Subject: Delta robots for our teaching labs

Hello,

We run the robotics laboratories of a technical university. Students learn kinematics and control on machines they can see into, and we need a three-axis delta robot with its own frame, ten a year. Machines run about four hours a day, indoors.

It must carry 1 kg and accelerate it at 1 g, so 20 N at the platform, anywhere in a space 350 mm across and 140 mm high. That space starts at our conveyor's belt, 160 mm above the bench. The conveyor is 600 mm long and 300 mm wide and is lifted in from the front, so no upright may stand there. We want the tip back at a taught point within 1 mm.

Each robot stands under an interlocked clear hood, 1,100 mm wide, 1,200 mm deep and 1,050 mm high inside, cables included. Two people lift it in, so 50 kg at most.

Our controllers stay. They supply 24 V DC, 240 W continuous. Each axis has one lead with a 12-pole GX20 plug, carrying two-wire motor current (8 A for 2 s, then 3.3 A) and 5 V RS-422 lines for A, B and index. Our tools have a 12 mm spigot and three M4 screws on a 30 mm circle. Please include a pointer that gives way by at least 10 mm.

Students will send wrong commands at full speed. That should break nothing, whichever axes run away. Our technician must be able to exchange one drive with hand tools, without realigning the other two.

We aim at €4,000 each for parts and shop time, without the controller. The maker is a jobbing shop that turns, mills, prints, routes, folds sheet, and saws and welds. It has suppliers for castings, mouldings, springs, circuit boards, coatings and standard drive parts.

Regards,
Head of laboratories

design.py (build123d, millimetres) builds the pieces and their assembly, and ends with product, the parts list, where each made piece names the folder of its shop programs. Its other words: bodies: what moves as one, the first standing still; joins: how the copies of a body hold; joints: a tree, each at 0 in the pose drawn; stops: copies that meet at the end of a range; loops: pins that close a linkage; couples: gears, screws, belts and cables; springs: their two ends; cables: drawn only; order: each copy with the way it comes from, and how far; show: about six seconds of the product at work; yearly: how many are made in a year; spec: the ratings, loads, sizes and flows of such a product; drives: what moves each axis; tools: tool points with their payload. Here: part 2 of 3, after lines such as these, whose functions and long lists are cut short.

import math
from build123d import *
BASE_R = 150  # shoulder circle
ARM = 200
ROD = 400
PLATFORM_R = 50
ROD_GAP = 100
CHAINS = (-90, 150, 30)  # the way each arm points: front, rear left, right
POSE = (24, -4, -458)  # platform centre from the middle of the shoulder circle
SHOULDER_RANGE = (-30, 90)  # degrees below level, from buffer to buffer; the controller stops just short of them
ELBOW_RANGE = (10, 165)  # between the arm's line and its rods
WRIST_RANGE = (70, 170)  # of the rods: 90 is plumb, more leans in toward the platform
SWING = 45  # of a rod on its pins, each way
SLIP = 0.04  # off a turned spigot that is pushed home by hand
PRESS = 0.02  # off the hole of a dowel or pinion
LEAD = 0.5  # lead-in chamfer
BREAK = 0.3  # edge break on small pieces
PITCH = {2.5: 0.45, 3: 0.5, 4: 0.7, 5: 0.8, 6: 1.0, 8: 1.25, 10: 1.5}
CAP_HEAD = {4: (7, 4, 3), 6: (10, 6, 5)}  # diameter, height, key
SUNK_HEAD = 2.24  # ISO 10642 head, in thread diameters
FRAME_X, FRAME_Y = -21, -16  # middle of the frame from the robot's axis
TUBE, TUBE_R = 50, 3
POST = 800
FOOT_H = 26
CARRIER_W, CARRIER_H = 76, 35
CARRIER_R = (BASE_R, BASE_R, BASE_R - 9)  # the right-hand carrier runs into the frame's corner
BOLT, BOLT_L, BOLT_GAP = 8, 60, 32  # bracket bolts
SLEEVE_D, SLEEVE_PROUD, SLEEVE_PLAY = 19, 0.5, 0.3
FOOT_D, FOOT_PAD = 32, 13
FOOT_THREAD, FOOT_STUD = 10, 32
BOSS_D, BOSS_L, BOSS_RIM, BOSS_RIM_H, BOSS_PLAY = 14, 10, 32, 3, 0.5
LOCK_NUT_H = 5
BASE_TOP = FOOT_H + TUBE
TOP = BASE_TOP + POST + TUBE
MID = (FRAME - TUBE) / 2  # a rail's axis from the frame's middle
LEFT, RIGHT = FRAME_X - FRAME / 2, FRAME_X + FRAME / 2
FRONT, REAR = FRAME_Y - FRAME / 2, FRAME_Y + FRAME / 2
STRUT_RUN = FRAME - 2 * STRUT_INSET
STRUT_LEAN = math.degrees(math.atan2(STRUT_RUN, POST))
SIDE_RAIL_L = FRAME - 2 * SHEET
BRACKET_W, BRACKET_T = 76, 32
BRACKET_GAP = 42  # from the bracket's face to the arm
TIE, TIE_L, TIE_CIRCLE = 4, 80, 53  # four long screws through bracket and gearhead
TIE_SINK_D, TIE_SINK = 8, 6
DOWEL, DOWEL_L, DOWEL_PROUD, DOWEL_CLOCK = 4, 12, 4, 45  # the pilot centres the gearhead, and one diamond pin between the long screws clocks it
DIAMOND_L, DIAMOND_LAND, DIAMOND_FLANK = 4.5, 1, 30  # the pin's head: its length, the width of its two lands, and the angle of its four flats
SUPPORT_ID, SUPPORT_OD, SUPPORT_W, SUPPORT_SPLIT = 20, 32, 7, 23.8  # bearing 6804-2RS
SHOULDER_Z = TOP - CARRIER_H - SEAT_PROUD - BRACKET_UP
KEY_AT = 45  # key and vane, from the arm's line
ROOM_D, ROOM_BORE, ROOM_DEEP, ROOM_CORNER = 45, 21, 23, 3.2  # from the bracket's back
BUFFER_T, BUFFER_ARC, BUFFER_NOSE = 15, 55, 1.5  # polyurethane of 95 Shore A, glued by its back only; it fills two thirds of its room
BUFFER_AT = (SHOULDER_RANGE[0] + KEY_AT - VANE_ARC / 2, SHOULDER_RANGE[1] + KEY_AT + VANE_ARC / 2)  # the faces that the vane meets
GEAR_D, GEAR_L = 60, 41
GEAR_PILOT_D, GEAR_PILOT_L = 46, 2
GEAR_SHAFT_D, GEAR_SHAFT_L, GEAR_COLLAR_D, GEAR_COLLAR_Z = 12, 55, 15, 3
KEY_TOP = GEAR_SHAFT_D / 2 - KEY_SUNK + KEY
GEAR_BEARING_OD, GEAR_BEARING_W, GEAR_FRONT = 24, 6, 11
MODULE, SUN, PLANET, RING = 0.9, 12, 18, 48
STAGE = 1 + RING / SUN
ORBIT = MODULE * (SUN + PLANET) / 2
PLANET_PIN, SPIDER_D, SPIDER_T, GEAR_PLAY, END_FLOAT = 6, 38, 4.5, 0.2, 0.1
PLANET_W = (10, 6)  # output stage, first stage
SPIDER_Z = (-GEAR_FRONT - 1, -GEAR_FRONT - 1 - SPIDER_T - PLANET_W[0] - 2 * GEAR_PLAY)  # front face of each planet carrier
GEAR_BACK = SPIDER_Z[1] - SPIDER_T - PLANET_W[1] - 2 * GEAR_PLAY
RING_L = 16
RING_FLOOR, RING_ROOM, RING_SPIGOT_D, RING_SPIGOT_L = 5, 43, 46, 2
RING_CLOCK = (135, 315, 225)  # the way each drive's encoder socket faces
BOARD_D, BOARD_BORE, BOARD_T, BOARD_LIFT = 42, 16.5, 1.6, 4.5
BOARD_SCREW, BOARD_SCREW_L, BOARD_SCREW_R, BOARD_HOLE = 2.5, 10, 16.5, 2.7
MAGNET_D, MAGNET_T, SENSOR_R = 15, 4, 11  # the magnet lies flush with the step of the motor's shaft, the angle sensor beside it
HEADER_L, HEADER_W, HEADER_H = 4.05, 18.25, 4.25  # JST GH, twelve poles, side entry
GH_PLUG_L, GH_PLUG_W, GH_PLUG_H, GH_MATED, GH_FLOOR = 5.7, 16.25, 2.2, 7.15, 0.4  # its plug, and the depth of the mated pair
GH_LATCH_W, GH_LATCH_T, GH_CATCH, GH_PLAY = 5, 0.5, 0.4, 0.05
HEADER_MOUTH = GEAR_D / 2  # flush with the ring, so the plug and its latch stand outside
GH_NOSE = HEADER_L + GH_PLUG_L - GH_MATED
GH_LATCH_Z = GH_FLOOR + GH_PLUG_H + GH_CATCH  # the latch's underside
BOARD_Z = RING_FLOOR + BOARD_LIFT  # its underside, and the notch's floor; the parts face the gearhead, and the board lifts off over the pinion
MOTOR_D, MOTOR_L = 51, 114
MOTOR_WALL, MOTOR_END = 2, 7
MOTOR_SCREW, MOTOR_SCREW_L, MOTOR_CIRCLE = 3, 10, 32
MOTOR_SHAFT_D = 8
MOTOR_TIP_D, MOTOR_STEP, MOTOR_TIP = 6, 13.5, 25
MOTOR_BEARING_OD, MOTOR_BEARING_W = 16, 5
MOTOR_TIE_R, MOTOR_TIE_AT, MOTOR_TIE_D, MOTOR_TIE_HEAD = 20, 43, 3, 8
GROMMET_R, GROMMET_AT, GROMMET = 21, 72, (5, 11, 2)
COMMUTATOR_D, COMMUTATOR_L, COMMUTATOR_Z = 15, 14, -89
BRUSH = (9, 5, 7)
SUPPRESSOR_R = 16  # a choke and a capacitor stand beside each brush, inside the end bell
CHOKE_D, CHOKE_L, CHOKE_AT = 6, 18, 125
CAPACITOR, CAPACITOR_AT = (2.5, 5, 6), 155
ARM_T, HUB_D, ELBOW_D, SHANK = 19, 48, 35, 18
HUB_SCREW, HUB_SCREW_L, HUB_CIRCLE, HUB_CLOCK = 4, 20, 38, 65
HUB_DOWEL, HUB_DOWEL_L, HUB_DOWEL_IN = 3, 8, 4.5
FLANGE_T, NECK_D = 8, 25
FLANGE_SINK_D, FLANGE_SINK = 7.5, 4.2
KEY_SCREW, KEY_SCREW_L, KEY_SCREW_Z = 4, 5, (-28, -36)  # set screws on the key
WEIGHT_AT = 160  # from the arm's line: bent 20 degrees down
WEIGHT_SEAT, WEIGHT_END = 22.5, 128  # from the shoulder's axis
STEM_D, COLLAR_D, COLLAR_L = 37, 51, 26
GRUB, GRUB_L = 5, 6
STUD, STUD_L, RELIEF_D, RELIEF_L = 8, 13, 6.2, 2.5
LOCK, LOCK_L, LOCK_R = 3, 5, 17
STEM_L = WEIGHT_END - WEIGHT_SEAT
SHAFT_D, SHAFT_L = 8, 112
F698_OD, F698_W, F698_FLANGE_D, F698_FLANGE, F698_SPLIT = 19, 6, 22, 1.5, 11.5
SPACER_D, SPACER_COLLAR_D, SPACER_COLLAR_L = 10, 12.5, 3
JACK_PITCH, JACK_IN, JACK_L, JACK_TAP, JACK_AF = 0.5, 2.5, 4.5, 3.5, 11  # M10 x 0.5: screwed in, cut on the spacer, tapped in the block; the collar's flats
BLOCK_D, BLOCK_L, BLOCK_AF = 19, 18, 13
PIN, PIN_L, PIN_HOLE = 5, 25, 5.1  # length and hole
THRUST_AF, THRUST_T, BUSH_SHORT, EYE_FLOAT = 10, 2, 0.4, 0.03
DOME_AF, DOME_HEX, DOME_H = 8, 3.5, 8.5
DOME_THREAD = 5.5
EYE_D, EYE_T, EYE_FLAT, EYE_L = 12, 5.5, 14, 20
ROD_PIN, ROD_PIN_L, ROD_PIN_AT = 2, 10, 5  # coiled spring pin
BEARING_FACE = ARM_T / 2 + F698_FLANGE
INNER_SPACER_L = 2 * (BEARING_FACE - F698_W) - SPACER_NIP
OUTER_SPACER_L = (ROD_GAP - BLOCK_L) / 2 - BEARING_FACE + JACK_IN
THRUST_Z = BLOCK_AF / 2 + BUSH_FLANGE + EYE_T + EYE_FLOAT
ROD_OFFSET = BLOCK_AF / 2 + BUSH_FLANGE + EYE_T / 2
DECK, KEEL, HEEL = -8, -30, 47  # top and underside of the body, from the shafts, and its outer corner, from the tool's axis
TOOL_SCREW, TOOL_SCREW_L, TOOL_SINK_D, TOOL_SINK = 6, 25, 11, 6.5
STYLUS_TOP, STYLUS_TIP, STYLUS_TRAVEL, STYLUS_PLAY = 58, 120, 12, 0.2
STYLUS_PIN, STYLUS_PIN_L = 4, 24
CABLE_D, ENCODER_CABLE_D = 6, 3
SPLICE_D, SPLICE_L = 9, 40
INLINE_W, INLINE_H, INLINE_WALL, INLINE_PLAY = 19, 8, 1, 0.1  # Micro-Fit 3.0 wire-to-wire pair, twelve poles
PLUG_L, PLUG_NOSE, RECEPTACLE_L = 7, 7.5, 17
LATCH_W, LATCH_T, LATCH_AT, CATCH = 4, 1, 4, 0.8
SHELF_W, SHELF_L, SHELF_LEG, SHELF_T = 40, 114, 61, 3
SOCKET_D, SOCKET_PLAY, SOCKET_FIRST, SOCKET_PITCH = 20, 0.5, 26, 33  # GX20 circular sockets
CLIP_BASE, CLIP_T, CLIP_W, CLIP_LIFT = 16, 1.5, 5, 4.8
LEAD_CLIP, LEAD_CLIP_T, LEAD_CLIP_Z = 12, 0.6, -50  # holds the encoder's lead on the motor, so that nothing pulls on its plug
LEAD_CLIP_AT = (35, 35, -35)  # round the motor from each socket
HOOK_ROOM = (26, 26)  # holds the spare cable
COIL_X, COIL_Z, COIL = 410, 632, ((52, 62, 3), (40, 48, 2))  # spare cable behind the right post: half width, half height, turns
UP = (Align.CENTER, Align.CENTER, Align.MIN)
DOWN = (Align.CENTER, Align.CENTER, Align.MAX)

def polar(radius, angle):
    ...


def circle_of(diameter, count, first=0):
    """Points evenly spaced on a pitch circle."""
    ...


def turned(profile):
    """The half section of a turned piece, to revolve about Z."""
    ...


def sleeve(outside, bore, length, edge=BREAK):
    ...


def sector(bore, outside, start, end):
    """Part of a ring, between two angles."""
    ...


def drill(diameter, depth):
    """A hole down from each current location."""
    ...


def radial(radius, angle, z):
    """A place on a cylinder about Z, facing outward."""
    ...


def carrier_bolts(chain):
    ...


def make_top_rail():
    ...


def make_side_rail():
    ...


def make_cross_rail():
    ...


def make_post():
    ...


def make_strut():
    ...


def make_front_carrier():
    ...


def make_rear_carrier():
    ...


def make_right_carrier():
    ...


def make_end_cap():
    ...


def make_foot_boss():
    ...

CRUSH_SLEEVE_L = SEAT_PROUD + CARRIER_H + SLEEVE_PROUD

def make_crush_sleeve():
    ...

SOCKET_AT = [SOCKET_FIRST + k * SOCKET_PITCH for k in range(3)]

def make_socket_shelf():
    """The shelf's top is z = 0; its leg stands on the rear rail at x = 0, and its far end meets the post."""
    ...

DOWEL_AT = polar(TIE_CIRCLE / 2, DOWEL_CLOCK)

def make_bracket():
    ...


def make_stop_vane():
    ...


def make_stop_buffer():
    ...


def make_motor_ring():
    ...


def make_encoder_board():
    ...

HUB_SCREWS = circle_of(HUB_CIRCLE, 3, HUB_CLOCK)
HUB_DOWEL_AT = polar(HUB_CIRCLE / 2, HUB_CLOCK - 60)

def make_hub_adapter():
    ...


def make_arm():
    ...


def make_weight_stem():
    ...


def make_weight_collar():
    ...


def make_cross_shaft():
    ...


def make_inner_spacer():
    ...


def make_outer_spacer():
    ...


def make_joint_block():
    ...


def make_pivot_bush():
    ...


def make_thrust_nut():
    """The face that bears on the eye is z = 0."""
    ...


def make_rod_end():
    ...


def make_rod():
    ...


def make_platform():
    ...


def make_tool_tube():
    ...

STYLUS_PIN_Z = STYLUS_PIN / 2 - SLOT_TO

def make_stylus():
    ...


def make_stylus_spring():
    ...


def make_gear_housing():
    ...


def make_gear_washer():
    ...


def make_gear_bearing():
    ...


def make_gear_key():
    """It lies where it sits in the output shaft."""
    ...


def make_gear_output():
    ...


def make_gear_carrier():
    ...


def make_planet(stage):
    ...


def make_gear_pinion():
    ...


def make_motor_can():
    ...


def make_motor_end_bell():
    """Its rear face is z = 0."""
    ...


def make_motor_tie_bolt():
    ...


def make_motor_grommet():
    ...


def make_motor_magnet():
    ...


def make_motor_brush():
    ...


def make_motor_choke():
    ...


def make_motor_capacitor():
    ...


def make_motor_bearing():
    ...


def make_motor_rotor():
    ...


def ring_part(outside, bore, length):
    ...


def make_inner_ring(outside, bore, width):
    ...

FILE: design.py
def make_f698_outer():
    """The flange's outer face is z = 0."""
    with BuildPart() as ring:
        Cylinder(F698_OD / 2, F698_W, align=DOWN)
        Cylinder(F698_FLANGE_D / 2, F698_FLANGE, align=DOWN)
        drill(F698_OD - 2, BREAK)  # the shield lies back
        with Locations((0, 0, BREAK - F698_W)):
            drill(F698_OD - 2, BREAK)
        Hole(F698_SPLIT / 2 + 0.05)
    return ring.part


def make_support_outer():
    with BuildPart() as ring:
        Cylinder(SUPPORT_OD / 2, SUPPORT_W, align=UP)
        with Locations((0, 0, SUPPORT_W), (0, 0, BREAK)):
            drill(SUPPORT_OD - 3, BREAK)  # the seals lie back
        Hole(SUPPORT_SPLIT / 2 + 0.05)
    return ring.part


def hex_socket(key, top, depth):
    with BuildSketch(Plane.XY.offset(top - depth)) as hexagon:
        RegularPolygon(key / 2, 6, major_radius=False)
    return hexagon.sketch


def make_screw(thread, length, head, key):
    """head: the (diameter, z) corners of the head, from the shank to the top."""
    top = head[-1][1]
    with BuildPart() as screw:
        revolve(turned([(0, -length), (thread, -length, 0.1 * thread), *head, (0, top)]), Axis.Z)
        extrude(hex_socket(key, top, 0.42 * thread), amount=thread, mode=Mode.SUBTRACT)
    return screw.part


def make_cap_screw(thread, length):
    diameter, height, key = CAP_HEAD[thread]
    return make_screw(thread, length, [(thread, 0), (diameter, 0), (diameter, height, 0.1 * thread)], key)


def make_sunk_screw(thread, length, key):
    return make_screw(thread, length, [(thread, (1 - SUNK_HEAD) * thread / 2), (SUNK_HEAD * thread, 0)], key)


def make_set_screw(thread, length):
    return make_screw(thread, length, [(thread, 0)], thread / 2)


def make_button_screw():
    with BuildPart() as screw:
        with BuildSketch(Plane.XZ):
            with BuildLine():
                Polyline((2.8, 4.4), (0, 4.4), (0, -BOLT_L), (BOLT / 2 - 0.6, -BOLT_L), (BOLT / 2, 0.6 - BOLT_L), (BOLT / 2, 0), (7, 0), (7, 0.7))
                RadiusArc((7, 0.7), (2.8, 4.4), -8)
            make_face()
        revolve(axis=Axis.Z)
        extrude(hex_socket(5, 4.4, 3), amount=BOLT, mode=Mode.SUBTRACT)
    return screw.part


def make_pan_screw():
    with BuildPart() as screw:
        Cylinder(BOARD_SCREW / 2, BOARD_SCREW_L, align=DOWN)
        Cylinder(2.5, 2.1, align=UP)
        fillet(screw.edges().sort_by(Axis.Z)[-1], 1)
        with Locations((0, 0, 2.1)):
            Box(2.8, 0.6, 2.4, mode=Mode.SUBTRACT)
            Box(0.6, 2.8, 2.4, mode=Mode.SUBTRACT)
    return screw.part


def make_dowel(diameter, length):
    with BuildPart() as pin:
        Cylinder(diameter / 2, length, align=UP)
        chamfer(pin.edges().filter_by(GeomType.CIRCLE), 0.1 * diameter)
    return pin.part


def make_diamond_pin():
    """Its head starts at z = 0, with the lands on Y. It is pressed in with X toward the pilot, so it bears only round the pilot and gives 0.07 along the radius."""
    tip = math.sqrt(DOWEL**2 - DIAMOND_LAND**2) / 2 + DIAMOND_LAND / 2 / math.tan(math.radians(DIAMOND_FLANK))
    waist = tip * math.tan(math.radians(DIAMOND_FLANK))
    with BuildPart() as pin:
        add(make_dowel(DOWEL, DOWEL_L))
        with BuildSketch():
            Circle(2 * DOWEL)
            Polygon((waist, 0), (0, tip), (-waist, 0), (0, -tip), align=None, mode=Mode.SUBTRACT)
        extrude(amount=DIAMOND_L, mode=Mode.SUBTRACT)
    return pin.part


def make_spring_pin():
    with BuildPart() as pin:  # 2.2 across when free; drawn as a tube, squeezed nearly to its hole
        add(make_dowel(ROD_PIN + 2 * PRESS, ROD_PIN_L))
        Hole(ROD_PIN / 4)
    return pin.part


def make_nut(thread, flats, height):
    with BuildPart() as nut:
        extrude(hex_socket(flats, 0, 0), amount=height)
        revolve(turned(sleeve(1.16 * flats, 0.5 * thread, height, min(0.08 * flats, height / 4))), Axis.Z, mode=Mode.INTERSECT)
        Hole(thread / 2)
    return nut.part


def make_dome_nut():
    with BuildPart() as nut:
        add(make_nut(PIN, DOME_AF, DOME_HEX))
        with Locations((0, 0, DOME_HEX)):
            Cylinder(3.8, DOME_H - DOME_HEX, align=UP)
        fillet(nut.edges().sort_by(Axis.Z)[-1], 3.7)
        with Locations((0, 0, DOME_THREAD)):
            drill(PIN, DOME_THREAD)
    return nut.part


def make_foot():
    with BuildPart() as foot:
        revolve(turned([(0, 0), (FOOT_D, 0, 1), (FOOT_D, FOOT_PAD - 4), (FOOT_D - 10, FOOT_PAD), (0, FOOT_PAD)]), Axis.Z)
        with Locations((0, 0, FOOT_PAD)):
            Cylinder(FOOT_THREAD / 2, FOOT_STUD, align=UP)
    return foot.part


def make_encoder_socket():
    """Its mouth is x = 0, and it stands on the board at z = 0."""
    inward = (Align.MAX, Align.CENTER, Align.MIN)
    with BuildPart() as socket:
        Box(HEADER_L, HEADER_W, HEADER_H, align=inward)
        with Locations((0, 0, GH_FLOOR - GH_PLAY)):
            Box(GH_NOSE, GH_PLUG_W + 2 * GH_PLAY, GH_PLUG_H + 2 * GH_PLAY, align=inward, mode=Mode.SUBTRACT)
            Box(GH_NOSE, GH_LATCH_W + 2 * GH_PLAY, GH_LATCH_Z + GH_LATCH_T - GH_FLOOR + 2 * GH_PLAY, align=inward, mode=Mode.SUBTRACT)
        with Locations((-GH_NOSE / 2 + GH_PLAY, 0, GH_FLOOR)):  # the window that the latch catches in
            Box(GH_NOSE / 2 + GH_PLAY, GH_LATCH_W + 2 * GH_PLAY, HEADER_H, align=inward, mode=Mode.SUBTRACT)
    return socket.part


def make_encoder_plug():
    """It lies where it sits in its socket."""
    back, body, top = GH_PLUG_L - GH_NOSE, GH_FLOOR + GH_PLUG_H, GH_LATCH_Z + GH_LATCH_T
    with BuildPart() as plug:
        with Locations((back, 0, GH_FLOOR)):
            Box(GH_PLUG_L, GH_PLUG_W, GH_PLUG_H, align=(Align.MAX, Align.CENTER, Align.MIN))
        with BuildSketch(Plane.XZ):  # the latch, with its lead-in
            Polygon((back, body), (back, top), (-GH_NOSE / 2, top), (-GH_NOSE / 2, top + GH_CATCH), (-GH_NOSE + 0.2, top), (-GH_NOSE + 0.2, GH_LATCH_Z),
                    (back - 0.6, GH_LATCH_Z), (back - 0.6, body), align=None)
        extrude(amount=GH_LATCH_W / 2, both=True)
    return plug.part


LEAD_R = MOTOR_D / 2 + LEAD_CLIP_T + ENCODER_CABLE_D / 2 + 0.1  # where the lead lies in its clip, from the motor's axis


def make_lead_clip():
    """Its base is bent to the motor's can, whose axis is Z."""
    half = math.degrees(LEAD_CLIP / MOTOR_D)
    with BuildPart() as clip:
        extrude(sector(MOTOR_D, MOTOR_D + 2 * LEAD_CLIP_T, -half, half), amount=LEAD_CLIP / 2, both=True)
        with BuildSketch():
            with Locations((LEAD_R, 0)):
                Circle(LEAD_R - MOTOR_D / 2 - 0.1)
                Circle(ENCODER_CABLE_D / 2 + 0.05, mode=Mode.SUBTRACT)
        extrude(amount=CLIP_W / 2, both=True)
    return clip.part


def make_splice():
    with BuildPart() as splice:
        revolve(turned(sleeve(SPLICE_D, CABLE_D, SPLICE_L, 0.7)), Axis.Z)
    return splice.part


def plug_nose(play):
    """The plug's section, across X; one corner is cut off as its key."""
    with BuildSketch(Plane.YZ) as nose:
        with Locations((0, INLINE_H / 2)):
            Rectangle(INLINE_W - 2 * (INLINE_WALL + play), INLINE_H - 2 * (INLINE_WALL + play))
        chamfer(nose.vertices().sort_by_distance((-INLINE_W, 0, 0))[0], 2)
    return nose.sketch


def make_drive_receptacle():
    """Its mouth is x = 0, and it lies on the frame at z = 0."""
    with BuildPart() as receptacle:
        Box(RECEPTACLE_L, INLINE_W, INLINE_H, align=(Align.MIN, Align.CENTER, Align.MIN))
        extrude(plug_nose(0), amount=PLUG_NOSE + 0.5, mode=Mode.SUBTRACT)
        with BuildSketch(Plane.XZ):  # the catch, with its lead-in
            Polygon((1, INLINE_H), (LATCH_AT - INLINE_PLAY, INLINE_H), (LATCH_AT - INLINE_PLAY, INLINE_H + CATCH), (3, INLINE_H + CATCH), align=None)
        extrude(amount=LATCH_W / 2, both=True)
    return receptacle.part


def make_drive_plug():
    under, top, tip = INLINE_H + CATCH + 0.2, INLINE_H + CATCH + 0.2 + LATCH_T, LATCH_AT + 2
    with BuildPart() as plug:
        Box(PLUG_L, INLINE_W, INLINE_H, align=(Align.MAX, Align.CENTER, Align.MIN))
        extrude(plug_nose(INLINE_PLAY), amount=PLUG_NOSE)
        with BuildSketch(Plane.XZ):  # the latch
            Polygon((-PLUG_L, INLINE_H), (2 - PLUG_L, INLINE_H), (2 - PLUG_L, under), (LATCH_AT, under), (LATCH_AT, under - CATCH), (LATCH_AT + 0.5, under - CATCH),
                    (tip, under), (tip, top), (-PLUG_L, top), align=None)
        extrude(amount=LATCH_W / 2, both=True)
    return plug.part


def make_socket():
    """Its flange bears on the shelf at z = 0; the cable enters from +Z, the controller's plug from -Z."""
    with BuildPart() as socket:
        revolve(turned([(SOCKET_D, -13, LEAD), (SOCKET_D, 0), (24, 0), (24, 2), (19, 2), (19, 16), (11, 22), (11, 28), (CABLE_D + 0.2, 28), (CABLE_D + 0.2, 12), (0, 12), (0, -4), (16, -4), (16, -13)]), Axis.Z)
        with Locations((0, 0, -4)):
            with Locations(*circle_of(4, 3), *circle_of(11, 9)):
                Cylinder(0.75, 7, align=DOWN)
            with PolarLocations(7.75, 1, 180):
                Box(1.5, 1.5, 9, align=DOWN)  # key
    return socket.part


def make_clip():
    """The cable runs along X."""
    with BuildPart() as clip:
        Box(CLIP_BASE, CLIP_BASE, CLIP_T, align=UP)
        with BuildSketch(Plane.YZ):
            with Locations((0, CLIP_LIFT)):
                Circle(CLIP_LIFT - 0.3)
                Circle(CABLE_D / 2 + 0.2, mode=Mode.SUBTRACT)
        extrude(amount=CLIP_W / 2, both=True)
    return clip.part


def make_coil_hook():
    """The cables run along X."""
    with BuildPart() as hook:
        Box(CLIP_BASE, HOOK_ROOM[0] + 2 * CLIP_T, CLIP_T, align=UP)
        with BuildSketch(Plane.YZ):
            with Locations((0, CLIP_T + HOOK_ROOM[1] / 2)):
                RectangleRounded(HOOK_ROOM[0] + 2 * CLIP_T, HOOK_ROOM[1] + 2 * CLIP_T, 2)
                RectangleRounded(*HOOK_ROOM, 0.5, mode=Mode.SUBTRACT)
        extrude(amount=CLIP_W / 2, both=True)
    return hook.part


# ================================================================ places
FLIP = Rot(180, 0, 0)
SIDES = (-1, 1)
PLATFORM_AT = Vector(POSE) + Vector(0, 0, SHOULDER_Z)


def solve(chain, pose):
    """For a platform position: the arm's angle below level, the rods' angle in the arm's plane, and their swing out of it."""
    out, side = (Vector(pose).dot(Vector(*polar(1, CHAINS[chain] + turn))) for turn in (0, 90))
    out, drop = out + PLATFORM_R - BASE_R, -pose[2]
    span = math.hypot(out, drop)
    arm = math.atan2(drop, out) - math.acos((ARM**2 + span**2 + side**2 - ROD**2) / (2 * ARM * span))
    rod = math.atan2(drop - ARM * math.sin(arm), out - ARM * math.cos(arm))
    return math.degrees(arm), math.degrees(rod), math.degrees(math.asin(side / ROD))


def upright(chain, centre, radius):
    """A place on a chain's plane: X outward, Y down, Z along the shafts."""
    return Pos(centre) * Rot(0, 0, CHAINS[chain]) * Pos(radius, 0, 0) * Rot(-90, 0, 0)


ARM_ANGLE, ROD_ANGLE, ROD_SWING = zip(*(solve(k, POSE) for k in range(3)))
frame_at = Pos(FRAME_X, FRAME_Y, 0)
shoulders = [upright(k, (0, 0, SHOULDER_Z), BASE_R) for k in range(3)]
arms = [s * Rot(0, 0, angle) for s, angle in zip(shoulders, ARM_ANGLE)]
adapters = [a * Pos(0, 0, -ARM_T / 2) for a in arms]
weights = [a * radial(WEIGHT_SEAT, WEIGHT_AT, 0) for a in arms]
collars = [w * Pos(0, 0, STEM_L - COLLAR_L) for w in weights]
brackets = [s * Pos(0, 0, -ARM_T / 2 - BRACKET_GAP) for s in shoulders]
gearheads = [b * Pos(0, 0, -BRACKET_T) for b in brackets]
spiders = [[g * Rot(0, 0, angle + KEY_AT) for g, angle in zip(gearheads, ARM_ANGLE)], gearheads]
buffers = [g * Pos(0, 0, ROOM_DEEP - BUFFER_T / 2) * Rot(0, 0, at) * Rot(turn, 0, 0) for g in gearheads for at, turn in zip(BUFFER_AT, (180, 0))]
planets = [[s * Pos(x, y, SPIDER_Z[stage] - SPIDER_T - GEAR_PLAY - PLANET_W[stage]) for s in spiders[stage] for x, y in circle_of(2 * ORBIT, 3)] for stage in (0, 1)]
motors = [g * Pos(0, 0, -GEAR_L - RING_L) for g in gearheads]
motor_rears = [m * Pos(0, 0, -MOTOR_L) for m in motors]
rings = [m * Rot(0, 0, clock) for m, clock in zip(motors, RING_CLOCK)]
headers = [r * Pos(HEADER_MOUTH, 0, BOARD_Z + BOARD_T) for r in rings]
lead_clips = [r * Rot(0, 0, turn) * Pos(0, 0, LEAD_CLIP_Z) for r, turn in zip(rings, LEAD_CLIP_AT)]
carriers = [Rot(0, 0, CHAINS[k]) * Pos(CARRIER_R[k], 0, TOP - CARRIER_H / 2) * Rot(0, 0, 90) for k in range(3)]
bolts = [carriers[k] * Pos(x, y, CARRIER_H / 2 + SLEEVE_PROUD) for k in range(3) for x, y in carrier_bolts(k)]
feet = [frame_at * Pos(sx * MID, sy * MID, 0) for sx in SIDES for sy in SIDES]
elbows = [a * Pos(ARM, 0, 0) * Rot(0, 0, rod - arm) for a, arm, rod in zip(arms, ARM_ANGLE, ROD_ANGLE)]
wrists = [upright(k, PLATFORM_AT, PLATFORM_R) * Rot(0, 0, ROD_ANGLE[k]) for k in range(3)]
shafts = elbows + wrists
shaft_ends = [s * Rot(0, turn, 0) for s in shafts for turn in (180, 0)]
pins = [s * Pos(0, 0, side * ROD_GAP / 2) * Rot(90, 0, 0) for s in shafts for side in SIDES]
rods = [pins[n] * Pos(0, 0, ROD_OFFSET) * Rot(0, 0, ROD_SWING[n // 2]) * Rot(0, 90, 0) for n in range(6)]
rod_ends = rods + [r * Pos(0, 0, ROD) * FLIP for r in rods]
platform_at = Pos(PLATFORM_AT) * Rot(0, 0, CHAINS[0])
tool_at = Pos(PLATFORM_AT) * Pos(0, 0, KEEL)
shelf_at = Pos(RIGHT - TUBE - SHELF_L, REAR - TUBE / 2, BASE_TOP + SHELF_LEG)
sockets = [shelf_at * Pos(x, 0, -SHELF_T) * FLIP for x in SOCKET_AT]


def point(place, x=0, y=0, z=0):
    return (place * Pos(x, y, z)).position


def way(place, x=0, y=0, z=1):
    return point(place, x, y, z) - point(place)


# ================================================================ cable ways
OUTSIDE, BEHIND, INSIDE = LEFT - CLIP_LIFT, REAR + CLIP_LIFT, RIGHT - TUBE - CLIP_LIFT  # where a clipped cable lies
RAIL_Z = TOP - TUBE / 2
LANE_Z = (RAIL_Z + 9, RAIL_Z - 12)  # along the rear rail: front drive, rear left drive
LANE_X = [RIGHT - TUBE / 2 + step for step in (0, -13, 13)]  # down the right post


def on_strut(z):
    return Vector(OUTSIDE, FRAME_Y + STRUT_RUN / 2 - (z - BASE_TOP) * STRUT_RUN / POST, z)


def clip_at(cable, along, off_face):
    return Plane(Vector(cable) - Vector(off_face) * CLIP_LIFT, along, off_face).location


UP_STRUT = on_strut(TOP) - on_strut(0)
plugs = [  # each drive plugs in on the frame: outside the left strut, behind the rear rail, inside the right strut
    clip_at(on_strut(735), UP_STRUT, (-1, 0, 0)),
    clip_at((80, BEHIND, LANE_Z[1]), (1, 0, 0), (0, 1, 0)),
    clip_at((INSIDE, -196, 742), (0, 25, 7), (-1, 0, 0)),
]
splices = [
    Plane(on_strut(780), z_dir=UP_STRUT, x_dir=(1, 0, 0)).location,
    Plane((135, BEHIND, LANE_Z[1]), z_dir=(1, 0, 0), x_dir=(0, -1, 0)).location,
    Plane((INSIDE, -34, 788), z_dir=(0, 5, 2), x_dir=(1, 0, 0)).location,
]
PAST_MOTOR = ([(0, -75)], [(0, -75)], [(-30, -24), (-65, -30), (-100, -36), (-125, -46)])  # each encoder lead behind its clip: round and along the motor
SLACK = (  # the leads hang free from each motor to its plug
    [(-315, -146, 740), (-342, -141, 739), (-353, -138, 716), (-364, -134, 693), (-383, -130, 678), (-407, -126, 677), (-428, -121, 694), (-476, -116, 692)],
    [(11, 334, 742), (14, 380, 775), (8, 430, 840), (14, 440, 885)],
    [(295, -180, 723), (325, -222, 723), (345, -250, 726)],
)


def coil(half_width, half_height, turns):
    """Spare cable, wound from the left side, downward first."""
    steps = [45 * k for k in range(8 * turns + 2)]
    grow = 1 / math.cos(math.radians(22.5))
    return [(COIL_X - polar(half_width * grow, a)[0], REAR + 7 + a / 60, COIL_Z - polar(half_height * grow, a)[1]) for a in steps]


def into_socket(chain, *above):
    """The slack loop behind the rear rail, and the way over it and up into the socket."""
    mouth, low = point(sockets[(1, 0, 2)[chain]], z=12), BASE_TOP + CABLE_D / 2 + 1
    return [*above, *[(mouth.X, mouth.Y + n * (mouth.Z - low), low) for n in (2, 1, 0)], mouth]

TRUNKS = (  # the cable of each drive, from its splice to its socket
    [on_strut(865), (OUTSIDE, on_strut(865).Y, LANE_Z[0]), (OUTSIDE, REAR - 90, LANE_Z[0]), (LEFT - 15, REAR + 15, LANE_Z[0]), (LEFT + 90, BEHIND, LANE_Z[0]), (LANE_X[0], BEHIND, LANE_Z[0]),
     (LANE_X[0], BEHIND, 770), (362, REAR + 14, 720), *coil(*COIL[0]), *into_socket(0, (419, 452, 540), (410, 445, 350), (420, 462, 260), (455, 483, 140), (450, 505, 45), (355, 535, 55))],
    [(LANE_X[1], BEHIND, LANE_Z[1]), *into_socket(1, (LANE_X[1], BEHIND, 235), (388, REAR + 40, 135), (335, REAR + 100, 100))],
    [(INSIDE, 90, 839), (INSIDE, 135, 860), (INSIDE, 225, RAIL_Z - 14), (INSIDE, 320, RAIL_Z - 14), (355, 368, TOP + 12), (365, REAR + 20, TOP + 12), (LANE_X[2], REAR + 16, 880),
     (LANE_X[2], BEHIND, 840), (LANE_X[2], BEHIND, 770), (376, REAR + 20, 715), *coil(*COIL[1]), *into_socket(2, (428, 456, 530), (424, 470, 350), (432, 490, 260), (466, 511, 130), (468, 525, 30), (375, 545, 35))],
)

clips = [
    clip_at(on_strut(830), UP_STRUT, (-1, 0, 0)),
    *[clip_at((OUTSIDE, y, LANE_Z[0]), (0, 1, 0), (-1, 0, 0)) for y in (-180, 270)],
    *[clip_at((x, BEHIND, LANE_Z[0]), (1, 0, 0), (0, 1, 0)) for x in (-300, 0, 300)],
    *[clip_at((x, BEHIND, LANE_Z[1]), (1, 0, 0), (0, 1, 0)) for x in (200, 320)],
    clip_at((INSIDE, 262, RAIL_Z - 14), (0, 1, 0), (-1, 0, 0)),  # with the plug on the strut, it keeps the right drive's cable outside the elbow's sweep
    *[clip_at((LANE_X[chain], BEHIND, z), (0, 0, 1), (0, 1, 0)) for chain, z in ((0, 835), (2, 805), (1, 780), (1, 500), (1, 280))],
]
hook_at = Plane((COIL_X, REAR, COIL_Z + (COIL[0][1] + COIL[1][1]) / 2), (1, 0, 0), (0, 1, 0)).location


if __name__ == "__main__":
    top_rail, side_rail, cross_rail, post, strut = make_top_rail(), make_side_rail(), make_cross_rail(), make_post(), make_strut()
    end_cap, foot_boss, foot, crush_sleeve = make_end_cap(), make_foot_boss(), make_foot(), make_crush_sleeve()
    bracket, motor_ring, encoder_board, hub_adapter = make_bracket(), make_motor_ring(), make_encoder_board(), make_hub_adapter()
    stop_vane, stop_buffer, gear_key = make_stop_vane(), make_stop_buffer(), make_gear_key()
    arm, weight_stem, weight_collar = make_arm(), make_weight_stem(), make_weight_collar()
    cross_shaft, inner_spacer, outer_spacer = make_cross_shaft(), make_inner_spacer(), make_outer_spacer()
    joint_block, pivot_bush, rod_end, rod = make_joint_block(), make_pivot_bush(), make_rod_end(), make_rod()
    gear_housing, gear_washer, gear_bearing, gear_output = make_gear_housing(), make_gear_washer(), make_gear_bearing(), make_gear_output()
    gear_carrier, gear_pinion, output_planet, first_planet = make_gear_carrier(), make_gear_pinion(), make_planet(0), make_planet(1)
    motor_can, motor_bell, motor_tie, motor_grommet = make_motor_can(), make_motor_end_bell(), make_motor_tie_bolt(), make_motor_grommet()
    motor_magnet, motor_brush, motor_bearing, motor_rotor = make_motor_magnet(), make_motor_brush(), make_motor_bearing(), make_motor_rotor()
    motor_choke, motor_capacitor = make_motor_choke(), make_motor_capacitor()
    f698_outer, f698_inner = make_f698_outer(), make_inner_ring(F698_SPLIT, SHAFT_D, F698_W)
    support_outer, support_inner = make_support_outer(), make_inner_ring(SUPPORT_SPLIT, SUPPORT_ID, SUPPORT_W)
    encoder_magnet, encoder_socket, encoder_plug = ring_part(MAGNET_D, MOTOR_SHAFT_D + SLIP, MAGNET_T), make_encoder_socket(), make_encoder_plug()
    bracket_bolt, tie_screw, hub_screw = make_button_screw(), make_cap_screw(TIE, TIE_L), make_cap_screw(HUB_SCREW, HUB_SCREW_L)
    motor_screw, pin_screw, board_screw = make_sunk_screw(MOTOR_SCREW, MOTOR_SCREW_L, 2), make_sunk_screw(PIN, PIN_L, 3), make_pan_screw()
    set_screw, key_screw, lock_screw = make_set_screw(GRUB, GRUB_L), make_set_screw(KEY_SCREW, KEY_SCREW_L), make_set_screw(LOCK, LOCK_L)
    gear_dowel, hub_dowel, rod_pin = make_diamond_pin(), make_dowel(HUB_DOWEL, HUB_DOWEL_L), make_spring_pin()
    dome_nut, lock_nut, socket_nut = make_dome_nut(), make_nut(FOOT_THREAD, 16, LOCK_NUT_H), make_nut(SOCKET_D, 24, 3)
    thrust_nut, board_spacer, lead_clip = make_thrust_nut(), ring_part(5, BOARD_HOLE, BOARD_LIFT), make_lead_clip()
    socket, splice, clip, drive_receptacle, drive_plug = make_socket(), make_splice(), make_clip(), make_drive_receptacle(), make_drive_plug()
    board_posts = [r * Pos(x, y, RING_FLOOR) for r in rings for x, y in circle_of(2 * BOARD_SCREW_R, 2, 90)]

    assembly = Compound(children=[
        *[frame_at * Pos(side * MID, 0, FOOT_H + TUBE / 2) * Rot(0, 0, 90) * side_rail for side in SIDES],  # Side rail
        *[frame_at * Pos(0, side * MID, FOOT_H + TUBE / 2) * cross_rail for side in SIDES],  # Cross rail
        *[frame_at * Pos(sx * MID, sy * SIDE_RAIL_L / 2, FOOT_H + TUBE / 2) * Rot(-90 * sy, 0, 0) * end_cap for sx in SIDES for sy in SIDES],  # End cap
        *[frame_at * Pos(side * MID, MID, BASE_TOP) * Rot(0, -90, 0) * post for side in SIDES],  # Post
        *[frame_at * Pos(side * MID, STRUT_RUN / 2, BASE_TOP) * Rot(STRUT_LEAN, 0, 0) * Rot(0, -90, 0) * strut for side in SIDES],  # Strut
        *[frame_at * Rot(0, 0, turn) * Pos(0, -MID, TOP - TUBE / 2) * top_rail for turn in (0, 90, 180, 270)],  # Top rail
        carriers[0] * make_front_carrier(),  # Front carrier-1
        carriers[1] * make_rear_carrier(),  # Rear carrier-1
        carriers[2] * make_right_carrier(),  # Right carrier-1
        shelf_at * make_socket_shelf(),  # Socket shelf-1
        *[f * Pos(0, 0, FOOT_H) * foot_boss for f in feet],  # Foot boss
        *[f * Pos(0, 0, FOOT_H - BOSS_RIM_H - LOCK_NUT_H) * lock_nut for f in feet],  # Foot nut
        *[f * foot for f in feet],  # Foot
        *[b * Pos(0, 0, -CRUSH_SLEEVE_L) * crush_sleeve for b in bolts],  # Crush sleeve
        *[b * bracket_bolt for b in bolts],  # Bracket bolt
        *[b * bracket for b in brackets],  # Bracket
        *[b * stop_buffer for b in buffers],  # Stop buffer
        *[b * Pos(0, 0, -SUPPORT_W) * support_outer for b in brackets],  # Shoulder bearing outer
        *[b * Pos(0, 0, -SUPPORT_W) * support_inner for b in brackets],  # Shoulder bearing inner
        *[b * Pos(x, y, -TIE_SINK) * tie_screw for b in brackets for x, y in circle_of(TIE_CIRCLE, 4)],  # Tie screw
        *[g * Pos(*DOWEL_AT, -DOWEL_PROUD) * Rot(0, 0, DOWEL_CLOCK) * gear_dowel for g in gearheads],  # Gearhead dowel
        *[g * gear_housing for g in gearheads],  # Gearhead housing
        *[g * Pos(0, 0, GEAR_BACK) * FLIP * gear_washer for g in gearheads],  # Gearhead back plate
        *[g * Pos(0, 0, z) * gear_bearing for g in gearheads for z in (GEAR_PILOT_L - GEAR_BEARING_W, -GEAR_FRONT)],  # Gearhead bearing
        *[s * gear_output for s in spiders[0]],  # Gearhead output
        *[s * gear_key for s in spiders[0]],  # Gearhead key
        *[s * Pos(0, 0, GEAR_COLLAR_Z) * stop_vane for s in spiders[0]],  # Stop vane
        *[s * gear_carrier for s in spiders[1]],  # Gearhead carrier
        *[p * output_planet for p in planets[0]],  # Output planet
        *[p * first_planet for p in planets[1]],  # First planet
        *[g * Pos(0, 0, SPIDER_Z[1] - SPIDER_T - GEAR_PLAY) * FLIP * gear_pinion for g in gearheads],  # Gearhead pinion
        *[r * motor_ring for r in rings],  # Motor ring
        *[r * Pos(x, y, RING_FLOOR) * motor_screw for r in rings for x, y in circle_of(MOTOR_CIRCLE, 4, 45)],  # Motor screw
        *[p * board_spacer for p in board_posts],  # Board spacer
        *[r * Pos(0, 0, BOARD_Z) * encoder_board for r in rings],  # Encoder board
        *[p * Pos(0, 0, BOARD_LIFT + BOARD_T) * board_screw for p in board_posts],  # Board screw
        *[h * encoder_socket for h in headers],  # Encoder socket
        *[h * encoder_plug for h in headers],  # Encoder plug
        *[r * Pos(0, 0, MOTOR_STEP) * FLIP * encoder_magnet for r in rings],  # Encoder magnet
        *[c * lead_clip for c in lead_clips],  # Lead clip
        *[m * motor_can for m in motors],  # Motor can
        *[m * motor_bell for m in motor_rears],  # Motor end bell
        *[m * Pos(x, y, 1.5) * motor_tie for m in motor_rears for x, y in circle_of(2 * MOTOR_TIE_R, 2, MOTOR_TIE_AT)],  # Motor tie bolt
        *[m * Rot(0, 0, GROMMET_AT) * Pos(GROMMET_R, 0, 0) * motor_grommet for m in motor_rears],  # Motor grommet
        *[m * Rot(0, 0, MOTOR_TIE_AT + turn) * motor_magnet for m in motors for turn in (20, 200)],  # Motor magnet
        *[m * Rot(0, 0, turn) * Pos(COMMUTATOR_D / 2 + BRUSH[0], 0, COMMUTATOR_Z - COMMUTATOR_L / 2) * motor_brush for m in motors for turn in (90, 270)],  # Motor brush
        *[m * Rot(0, 0, CHOKE_AT + turn) * Pos(SUPPRESSOR_R, 0, MOTOR_END) * motor_choke for m in motor_rears for turn in (0, 180)],  # Motor choke
        *[m * Rot(0, 0, CAPACITOR_AT + turn) * Pos(SUPPRESSOR_R, 0, MOTOR_END) * motor_capacitor for m in motor_rears for turn in (0, 180)],  # Motor capacitor
        *[m * Pos(0, 0, z) * motor_bearing for m in motors for z in (-MOTOR_BEARING_W, -MOTOR_L)],  # Motor bearing
        *[m * motor_rotor for m in motors],  # Motor rotor
        *[a * hub_adapter for a in adapters],  # Hub adapter
        *[a * radial(KEY_TOP + KEY_SCREW_L, KEY_AT, z) * key_screw for a in adapters for z in KEY_SCREW_Z],  # Shaft set screw
        *[a * Pos(x, y, FLANGE_SINK - FLANGE_T) * FLIP * hub_screw for a in adapters for x, y in HUB_SCREWS],  # Hub screw
        *[a * Pos(*HUB_DOWEL_AT, HUB_DOWEL_IN - HUB_DOWEL_L) * hub_dowel for a in adapters],  # Hub dowel
        *[a * arm for a in arms],  # Arm
        *[w * weight_stem for w in weights],  # Weight stem
        *[c * weight_collar for c in collars],  # Weight collar
        *[c * radial(STEM_D / 2 + GRUB_L, 0, COLLAR_L / 2) * set_screw for c in collars],  # Collar set screw
        *[a * Pos(*polar(LOCK_R, WEIGHT_AT), STUD / 2 + LOCK_L) * lock_screw for a in arms],  # Stem lock screw
        *[e * Pos(0, 0, BEARING_FACE) * f698_outer for e in shaft_ends],  # Shaft bearing outer
        *[e * Pos(0, 0, BEARING_FACE - F698_W) * f698_inner for e in shaft_ends],  # Shaft bearing inner
        *[s * cross_shaft for s in shafts],  # Cross shaft
        *[s * Pos(0, 0, -INNER_SPACER_L / 2) * inner_spacer for s in shafts],  # Inner spacer
        *[e * Pos(0, 0, BEARING_FACE) * outer_spacer for e in shaft_ends],  # Outer spacer
        *[e * Pos(0, 0, ROD_GAP / 2) * joint_block for e in shaft_ends],  # Joint block
        *[p * Pos(0, 0, -BLOCK_AF / 2) * FLIP * pin_screw for p in pins],  # Pin screw
        *[p * Pos(0, 0, BLOCK_AF / 2) * pivot_bush for p in pins],  # Pivot bush
        *[p * Pos(0, 0, THRUST_Z) * thrust_nut for p in pins],  # Thrust nut
        *[p * Pos(0, 0, THRUST_Z + THRUST_T) * dome_nut for p in pins],  # Dome nut
        *[r * Pos(0, 0, EYE_L) * rod for r in rods],  # Rod
        *[e * rod_end for e in rod_ends],  # Rod end
        *[e * radial(-ROD_PIN_L / 2, 90, EYE_L + ROD_PIN_AT) * rod_pin for e in rod_ends],  # Rod pin
        platform_at * make_platform(),  # Platform-1
        platform_at * Pos(0, 0, DECK - TOOL_SINK) * make_cap_screw(TOOL_SCREW, TOOL_SCREW_L),  # Tool screw-1
        tool_at * make_tool_tube(),  # Tool tube-1
        tool_at * make_stylus(),  # Stylus-1
        tool_at * radial(-STYLUS_PIN_L / 2, 0, STYLUS_PIN_Z) * make_dowel(STYLUS_PIN, STYLUS_PIN_L),  # Stylus pin-1
        tool_at * Pos(0, 0, -STYLUS_TOP) * make_stylus_spring(),  # Stylus spring-1
        *[s * socket for s in sockets],  # Socket
        *[s * Pos(0, 0, -SHELF_T) * FLIP * socket_nut for s in sockets],  # Socket nut
        *[p * drive_receptacle for p in plugs],  # Drive receptacle
        *[p * drive_plug for p in plugs],  # Drive plug
        *[s * splice for s in splices],  # Splice
        *[c * clip for c in clips],  # Cable clip
        hook_at * make_coil_hook(),  # Coil hook-1
    ])

# ================================================================ product
STEEL, ALUMINIUM, STAINLESS = "mild steel S235", "aluminium 6061-T6", "stainless steel 303"
WHITE, RED = "#f0f0f4 paint", "#7a1420 paint"
MOTOR = "brushed DC motor 24 V 60 W, 0.19 N m at 3000 rpm, 51 x 114, suppressed by two 4.7 uH chokes and two 2.2 nF capacitors"
GEARHEAD = "planetary gearbox 25:1, two steel stages, 60 x 41, 25 N m, 50 N m in an emergency stop, with a key 4 x 4 x 45"
F698 = "flanged ball bearing F698ZZ 8 x 19 x 6"


def made(name, material, finish, **more):
    return {name: {"folder": name.lower().replace(" ", "_"), "material": material, "finish": finish, **more}}


def bought(name, what, finish=None, material=None, grams=None, **more):
    known = {"bought": what, "finish": finish, "material": material, "grams": grams, **more}
    return {name: {key: value for key, value in known.items() if value is not None}}


def thread(male, diameter, start, end, pitch=None):
    return {"male": male, "d": diameter, "pitch": pitch or PITCH[diameter], "from": list(start), "to": list(end)}


pieces = {
    **made("Side rail", STEEL, WHITE), **made("Cross rail", STEEL, WHITE), **made("Post", STEEL, WHITE), **made("Strut", STEEL, WHITE),
    **made("Top rail", STEEL, WHITE), **made("Front carrier", STEEL, WHITE), **made("Rear carrier", STEEL, WHITE), **made("Right carrier", STEEL, WHITE),
    **made("End cap", "steel DC01", WHITE), **made("Socket shelf", STEEL, WHITE),
    **made("Foot boss", STEEL, WHITE, threads=[thread(False, FOOT_THREAD, (0, 0, -BOSS_RIM_H), (0, 0, BOSS_L))]),
    **made("Crush sleeve", STEEL, WHITE),
    **made("Bracket", ALUMINIUM, "aluminium"),
    **made("Stop vane", "aluminium 7075-T6", "aluminium"),
    **made("Stop buffer", "TPU", "black rubber"),
    **made("Motor ring", ALUMINIUM, "#e8720c anodised aluminium"),
    **made("Encoder board", "FR4", "green"),
    **made("Hub adapter", ALUMINIUM, "aluminium"),
    **made("Arm", ALUMINIUM, RED, threads=[thread(False, STUD, (*polar(WEIGHT_SEAT, WEIGHT_AT), 0), (*polar(WEIGHT_SEAT - STUD_L - 2, WEIGHT_AT), 0))]),
    **made("Weight stem", "free-cutting steel 11SMnPb30", RED, threads=[thread(True, STUD, (0, 0, -RELIEF_L), (0, 0, -STUD_L))]),
    **made("Weight collar", "free-cutting steel 11SMnPb30", RED),
    **made("Cross shaft", STAINLESS, "stainless steel"), **made("Inner spacer", ALUMINIUM, "aluminium"),
    **made("Outer spacer", STAINLESS, "stainless steel", threads=[thread(True, SPACER_D, (0, 0, OUTER_SPACER_L), (0, 0, OUTER_SPACER_L - JACK_L), JACK_PITCH)]),
    **made("Joint block", ALUMINIUM, "aluminium", threads=[thread(False, SPACER_D, (0, 0, -BLOCK_L / 2), (0, 0, JACK_TAP - BLOCK_L / 2), JACK_PITCH)]),
    **made("Pivot bush", "phosphor bronze", "bronze"), **made("Thrust nut", "phosphor bronze", "bronze"),
    **made("Rod end", "free-cutting steel 11SMnPb30", "#6b6558 phosphated steel"),
    **made("Rod", ALUMINIUM, "aluminium"),
    **made("Platform", ALUMINIUM, RED),
    **made("Tool tube", ALUMINIUM, "aluminium"),
    **made("Stylus", "acetal (POM)", "black plastic"),
    **made("Stylus spring", "stainless steel 304", "stainless steel"),
    **bought("Motor can", MOTOR, "zinc steel", "steel", 290, threads=[thread(False, MOTOR_SCREW, (x, y, 0), (x, y, -MOTOR_END)) for x, y in circle_of(MOTOR_CIRCLE, 4)]),
    **bought("Motor end bell", MOTOR, "#969ca6 zinc", "zinc", 90), **bought("Motor tie bolt", MOTOR, "zinc steel", "steel", 6),
    **bought("Motor grommet", MOTOR, "black rubber", "rubber", 0.2), **bought("Motor magnet", MOTOR, "dark grey", "ferrite", 75),
    **bought("Motor brush", MOTOR, "black", "graphite", 1), **bought("Motor bearing", MOTOR, "steel", "steel", 4),
    **bought("Motor choke", MOTOR, "copper", "ferrite", 2.5), **bought("Motor capacitor", MOTOR, "blue", "ceramic", 0.2),  # their leads are not drawn
    **bought("Motor rotor", MOTOR, "steel", "steel", 440),
    **bought("Gearhead housing", GEARHEAD, "blackened steel", "steel", 480), **bought("Gearhead back plate", GEARHEAD, "steel", "steel", 12),
    **bought("Gearhead bearing", GEARHEAD, "steel", "steel", 6), **bought("Gearhead output", GEARHEAD, "steel", "steel", 95),
    **bought("Gearhead carrier", GEARHEAD, "steel", "steel", 50), **bought("Gearhead pinion", GEARHEAD, "steel", "steel", 6),
    **bought("Output planet", GEARHEAD, "steel", "steel", 15), **bought("First planet", GEARHEAD, "steel", "steel", 8.5),
    **bought("Gearhead key", GEARHEAD, "steel", "steel", 5.5),
    **bought("Encoder magnet", f"ring magnet {MAGNET_D} x {MOTOR_SHAFT_D} x {MAGNET_T}, two poles across its diameter", "nickel", "sintered NdFeB", 3.8),
    **bought("Encoder socket", "JST GH header SM12B-GHS-TB, 12 poles of 1 A, keyed", "black plastic", "PA6", 0.4),
    **bought("Encoder plug", "JST GH latching plug GHR-12V-S, 12 poles of 1 A, keyed", "black plastic", "PA6", 0.2),
    **bought("Lead clip", "self-adhesive clip of soft aluminium for a 3 mm cable", "aluminium", "aluminium", 0.3),  # its tab is drawn as a closed ring
    **bought("Shoulder bearing outer", "BEARING 6804", "black rubber"),  # steel ring, balls and black seals as one piece
    **bought("Shoulder bearing inner", "BEARING 6804"),
    **bought("Shaft bearing outer", F698, "steel", "bearing steel 100Cr6", 6), **bought("Shaft bearing inner", F698, "steel", "bearing steel 100Cr6", 2),
    **bought("Bracket bolt", f"ISO7380 M{BOLT}x{BOLT_L}"), **bought("Tie screw", f"ISO4762 M{TIE}x{TIE_L}", "zinc steel"),
    **bought("Hub screw", f"ISO4762 M{HUB_SCREW}x{HUB_SCREW_L}", "blackened steel"), **bought("Tool screw", f"ISO4762 M{TOOL_SCREW}x{TOOL_SCREW_L}"),
    **bought("Motor screw", f"ISO10642 M{MOTOR_SCREW}x{MOTOR_SCREW_L}"), **bought("Pin screw", f"ISO10642 M{PIN}x{PIN_L}", "blackened steel"),
    **bought("Board screw", f"ISO7045 M{BOARD_SCREW}x{BOARD_SCREW_L}"), **bought("Board spacer", f"round spacer 5 x {BOARD_HOLE} x {BOARD_LIFT}", "brass", "brass", 0.7),
    **bought("Shaft set screw", f"ISO4026 M{KEY_SCREW}x{KEY_SCREW_L}", "blackened steel"), **bought("Collar set screw", f"ISO4026 M{GRUB}x{GRUB_L}", "blackened steel"),
    **bought("Stem lock screw", f"ISO4026 M{LOCK}x{LOCK_L}", "blackened steel"),
    **bought("Gearhead dowel", f"diamond locating pin {DOWEL} x {DOWEL_L}, hardened and ground to m6, with a press-fit shank", "steel", "steel", 1),
    **bought("Hub dowel", f"ISO2338 {HUB_DOWEL}x{HUB_DOWEL_L}"),
    **bought("Rod pin", f"coiled spring pin ISO 8750 {ROD_PIN} x {ROD_PIN_L}", "steel", "spring steel", 0.2),
    **bought("Stylus pin", f"grooved pin ISO 8742 {STYLUS_PIN} x {STYLUS_PIN_L}", "steel", "steel", 2.4),  # three ridges in its middle bite the acetal; drawn plain
    **bought("Dome nut", f"low-crown dome nut M{PIN}", "chrome", "steel", 2.1, threads=[thread(False, PIN, (0, 0, 0), (0, 0, DOME_THREAD))]), **bought("Foot nut", f"ISO4035 M{FOOT_THREAD}"),
    **bought("Foot", "levelling foot M10 x 32 with a rubber-faced pad, 2 kN", "black plastic", "steel", 40, threads=[thread(True, FOOT_THREAD, (0, 0, FOOT_PAD), (0, 0, FOOT_PAD + FOOT_STUD))]),
    **bought("Socket", "GX20 panel socket, 12 poles of 5 A, keyed, with back shell and cable clamp", "chrome", "zinc", 28, threads=[thread(True, SOCKET_D, (0, 0, 0), (0, 0, -13), 1)]),
    **bought("Socket nut", "panel nut M20 x 1", "chrome", "brass", 4.5, threads=[thread(False, SOCKET_D, (0, 0, 0), (0, 0, 3), 1)]),
    **bought("Drive receptacle", "Micro-Fit 3.0 in-line housing, 12 pins of 8.5 A, keyed, on a self-adhesive mount", "black plastic", "PA6", 3),
    **bought("Drive plug", "Micro-Fit 3.0 latching plug, 12 contacts of 8.5 A, keyed", "black plastic", "PA6", 2.5),
    **bought("Splice", "adhesive heat-shrink sleeve over the end of a cable's jacket and screen", "black rubber", "rubber", 2),
    **bought("Cable clip", "self-adhesive mount with a cable tie", "white plastic", "PA6", 0.6),  # the tie is drawn as a closed ring
    **bought("Coil hook", "self-adhesive mount with a releasable strap", "white plastic", "PA6", 2),  # the strap is drawn as a closed loop
}


def copies(index, **count):
    """The copies that belong to one drive, shaft or rod, from how many of each piece it has."""
    return [f"{name.replace('_', ' ')}-{index * n + k + 1}" for name, n in count.items() for k in range(n)]


def one(name, index):
    return f"{name}-{index + 1}"


def put(names, side=None, travel=40):
    step = {"put": [names] if isinstance(names, str) else names}
    return step if side is None else {**step, "from": list(Vector(side)), "travel": travel}


def hinge(name, on, moves, place, **more):
    return {"name": name, "type": "hinge", "on": on, "moves": moves, "at": list(point(place)), "axis": list(way(place)), **more}


def cable(diameter, finish, corners, reach=35):
    """A cable on the frame along straight lines, with each corner rounded over that reach at most."""
    corners = [Vector(c) for c in corners]
    through = []
    for k, (a, b) in enumerate(zip(corners, corners[1:])):
        along, cut = (b - a).normalized(), min(reach, (b - a).length / 2)
        ends = (a if k == 0 else a + along * cut, b if k == len(corners) - 2 else b - along * cut)
        through += [["frame", list(p), list(along)] for p in ends[: 1 + ((ends[1] - ends[0]).length > 1)]]
    return {"d": diameter, "finish": finish, "through": through}


NAMES = ("front", "left", "right")
SHAFTS = [f"{name} {kind}" for kind in ("elbow", "wrist") for name in NAMES]
RODS = [f"{name} rod {side}" for name in NAMES for side in "ab"]
PLANETS = ("Output planet", "First planet")
Z = (0, 0, 1)

# ---------------------------------------------------------------- what moves as one
bodies = {"frame": ["Side rail-1"]}
for k, name in enumerate(NAMES):
    bodies[f"{name} arm"] = copies(
        k, Arm=1, Gearhead_output=1, Gearhead_key=1, Stop_vane=1, Hub_adapter=1, Shaft_set_screw=2, Hub_screw=3, Hub_dowel=1, Shoulder_bearing_inner=1,
        Weight_stem=1, Weight_collar=1, Collar_set_screw=1, Stem_lock_screw=1, Shaft_bearing_outer=2)
    bodies[f"{name} rotor"] = copies(k, Motor_rotor=1, Encoder_magnet=1, Gearhead_pinion=1)
    bodies[f"{name} carrier"] = copies(k, Gearhead_carrier=1)
    bodies |= {f"{name} {planet.lower()} {n + 1}": [one(planet, 3 * k + n)] for planet in PLANETS for n in range(3)}
for n, name in enumerate(SHAFTS):
    bodies[name] = copies(n, Cross_shaft=1, Inner_spacer=1, Shaft_bearing_inner=2, Outer_spacer=2, Joint_block=2, Pin_screw=2, Pivot_bush=2, Thrust_nut=2, Dome_nut=2)
for m, name in enumerate(RODS):
    bodies[name] = copies(m, Rod=1, Rod_end=1, Rod_pin=1) + copies(m + 6, Rod_end=1, Rod_pin=1)
bodies["platform"] = ["Platform-1", "Tool screw-1", "Tool tube-1", "Stylus spring-1", *copies(1, Shaft_bearing_outer=6)]
bodies["stylus"] = ["Stylus-1", "Stylus pin-1"]

# ---------------------------------------------------------------- joins; all welds are MIG, ground flush on the faces that show
# Every screw, set screw, outer spacer and dome nut of the drives and the linkage also has medium-strength thread locker; only its thread is listed
joins = [[one("Top rail", n), one("Top rail", (n + 1) % 4), "weld"] for n in range(4)]
for side, top in enumerate(("Top rail-4", "Top rail-2")):
    joins += [[one("Side rail", side), other, "weld"] for other in copies(side, End_cap=2, Foot_boss=2, Post=1, Strut=1) + copies(0, Cross_rail=2)]
    joins += [[top, other, "weld"] for other in copies(side, Post=1, Strut=1)]
joins += [[a, b, "weld"] for a, b in (
    ("Front carrier-1", "Top rail-4"), ("Rear carrier-1", "Top rail-3"), ("Right carrier-1", "Top rail-2"), ("Right carrier-1", "Top rail-1"),
    ("Socket shelf-1", "Post-2"), ("Socket shelf-1", "Cross rail-2"),
    ("Front carrier-1", "Right carrier-1"), ("Right carrier-1", "Rear carrier-1"), ("Rear carrier-1", "Front carrier-1"))]
for k, tube in enumerate(("Front carrier-1", "Rear carrier-1", "Right carrier-1")):
    joins += [[tube, other, "weld"] for other in copies(k, Crush_sleeve=2)]
    joins += [[one("Bracket", k), other, "press"] for other in copies(k, Shoulder_bearing_outer=1, Gearhead_dowel=1)]
    joins += [[one("Bracket", k), other, "glue"] for other in copies(k, Stop_buffer=2)]
    joins += [[one("Drive receptacle", k), ("Strut-1", "Top rail-3", "Strut-2")[k], "glue"], [one("Drive plug", k), one("Drive receptacle", k), "snap"]]
    joins += [[one("Arm", k), other, "press"] for other in copies(k, Hub_dowel=1, Shaft_bearing_outer=2)]
    joins += [[one("Motor rotor", k), one("Gearhead pinion", k), "press"], [one("Motor rotor", k), one("Encoder magnet", k), "glue"]]
    joins += [[one("Encoder board", k), one("Encoder socket", k), "solder"], [one("Encoder plug", k), one("Encoder socket", k), "snap"]]
    joins += [[one("Lead clip", k), one("Motor can", k), "glue"]]
joins += [["Platform-1", bearing, "press"] for bearing in copies(1, Shaft_bearing_outer=6)]
joins += [[one("Rod pin", n), other, "press"] for n in range(12) for other in (one("Rod", n % 6), one("Rod end", n))]
joins += [["Stylus pin-1", "Stylus-1", "press"], ["Coil hook-1", "Post-2", "glue"]]
CLIPPED_TO = ["Strut-1", *["Top rail-4"] * 2, *["Top rail-3"] * 5, "Top rail-2", *["Post-2"] * 5]
joins += [[one("Cable clip", n), tube, "glue"] for n, tube in enumerate(CLIPPED_TO)]

# ---------------------------------------------------------------- joints: three chains, closed by each second rod and by the platform's bearings
# The rod eyes are greased.
# The controller keeps the platform where no rod meets a link: at least 400 across, from 300 to 460 under the shoulders.
# The ranges of elbows, pins and wrist are the controller's, and hold for those that close a loop as well
joints, couples, drives, stops = [], [], [], []

for k, name in enumerate(NAMES):
    shoulder = f"{name} shoulder"
    joints += [
        hinge(shoulder, "frame", f"{name} arm", shoulders[k], range=[limit - ARM_ANGLE[k] for limit in SHOULDER_RANGE]),
        hinge(f"{name} rotor", "frame", f"{name} rotor", motors[k]),
        hinge(f"{name} carrier", "frame", f"{name} carrier", gearheads[k] * Pos(0, 0, SPIDER_Z[1])),
        hinge(f"{name} elbow", f"{name} arm", f"{name} elbow", elbows[k], range=[limit + ARM_ANGLE[k] - ROD_ANGLE[k] for limit in ELBOW_RANGE]),
    ]
    stops += [{"joint": shoulder, "at": limit - ARM_ANGLE[k], "between": [one("Stop vane", k), buffer]} for limit, buffer in zip(SHOULDER_RANGE, copies(k, Stop_buffer=2))]
    couples += [
        {"follows": f"{name} carrier", "drive": shoulder, "ratio": STAGE, "between": copies(k, Gearhead_carrier=1, Gearhead_output=1), "unit": True},
        {"follows": f"{name} rotor", "drive": f"{name} carrier", "ratio": STAGE, "between": copies(k, Gearhead_pinion=1, Gearhead_carrier=1), "unit": True},
    ]
    for stage, (planet, body, joint, spider_name) in enumerate(zip(PLANETS, ("arm", "carrier"), ("shoulder", "carrier"), ("Gearhead output", "Gearhead carrier"))):
        for n in range(3):
            wheel = f"{name} {planet.lower()} {n + 1}"
            joints.append(hinge(wheel, f"{name} {body}", wheel, planets[stage][3 * k + n] * Pos(0, 0, PLANET_W[stage] / 2)))
            couples.append({"follows": wheel, "drive": f"{name} {joint}", "ratio": -RING / PLANET, "between": [one(planet, 3 * k + n), one(spider_name, k)], "unit": True})
    # 0.19 N m x 25 x 80% rated; the driver's limit of 8 A at 0.06 N m/A gives the peak; 3000 rpm / 25 = 720 deg/s
    # 1 kg asks 3.0 N m at rest, and 9.3 N m at 1 g in the worst place and direction
    drives.append({"joint": shoulder, "by": copies(k, Motor_can=1, Motor_rotor=1), "rated": 3.8, "peak": 9.6, "speed": 720, "brake": False})
eyes = [p * Pos(0, 0, ROD_OFFSET) for p in pins]
joints += [hinge(f"{name} upper pin", SHAFTS[m // 2], name, eyes[m], range=[side * SWING - ROD_SWING[m // 2] for side in SIDES]) for m, name in enumerate(RODS)]
joints += [
    *[hinge(f"{RODS[2 * k]} lower pin", RODS[2 * k], SHAFTS[3 + k], eyes[6 + 2 * k], range=[side * SWING + ROD_SWING[k] for side in SIDES]) for k in range(3)],
    hinge(SHAFTS[3], SHAFTS[3], "platform", wrists[0], range=[ROD_ANGLE[0] - limit for limit in WRIST_RANGE[::-1]]),
    {"name": "stylus", "type": "slide", "on": "platform", "moves": "stylus", "at": list(point(tool_at, z=STYLUS_PIN_Z)), "axis": list(Z), "range": [0, STYLUS_TRAVEL]},
]
stops += [{"joint": "stylus", "at": 0, "between": ["Stylus pin-1", "Tool tube-1"]}, {"joint": "stylus", "at": STYLUS_TRAVEL, "between": ["Stylus-1", "Tool tube-1"]}]
loops = [{"between": [RODS[m], SHAFTS[3 + m // 2]], "at": list(point(eyes[6 + m])), "axis": list(way(eyes[6 + m]))} for m in (1, 3, 5)]
loops += [{"between": [SHAFTS[3 + k], "platform"], "at": list(point(wrists[k], z=side * (BEARING_FACE - F698_W / 2))), "axis": list(way(wrists[k]))} for k in (1, 2) for side in SIDES]


# ---------------------------------------------------------------- order of assembly
def shaft_steps(n):
    """Bearings, shaft, blocks and pins of one elbow or one lug."""
    along, outward = way(shafts[n]), way(pins[2 * n])
    near, far = (copies(2 * n + side, Shaft_bearing_outer=1, Shaft_bearing_inner=1) for side in (0, 1))
    return [
        put(near, -along, 10), put(one("Inner spacer", n), along, 18), put(far, along, 10), put(one("Cross shaft", n), along, SHAFT_L),
        *[put(one(piece, 2 * n + side), along * SIDES[side], travel) for piece, travel in (("Outer spacer", 47), ("Joint block", 17)) for side in (0, 1)],
        # One forked gauge holds both blocks by their flats, in line within 0.1 degree, until the pin screws and the outer spacers are tight
        put(copies(n, Pin_screw=2), -outward, PIN_L + 2), put(copies(n, Pivot_bush=2), outward, 15),
    ]
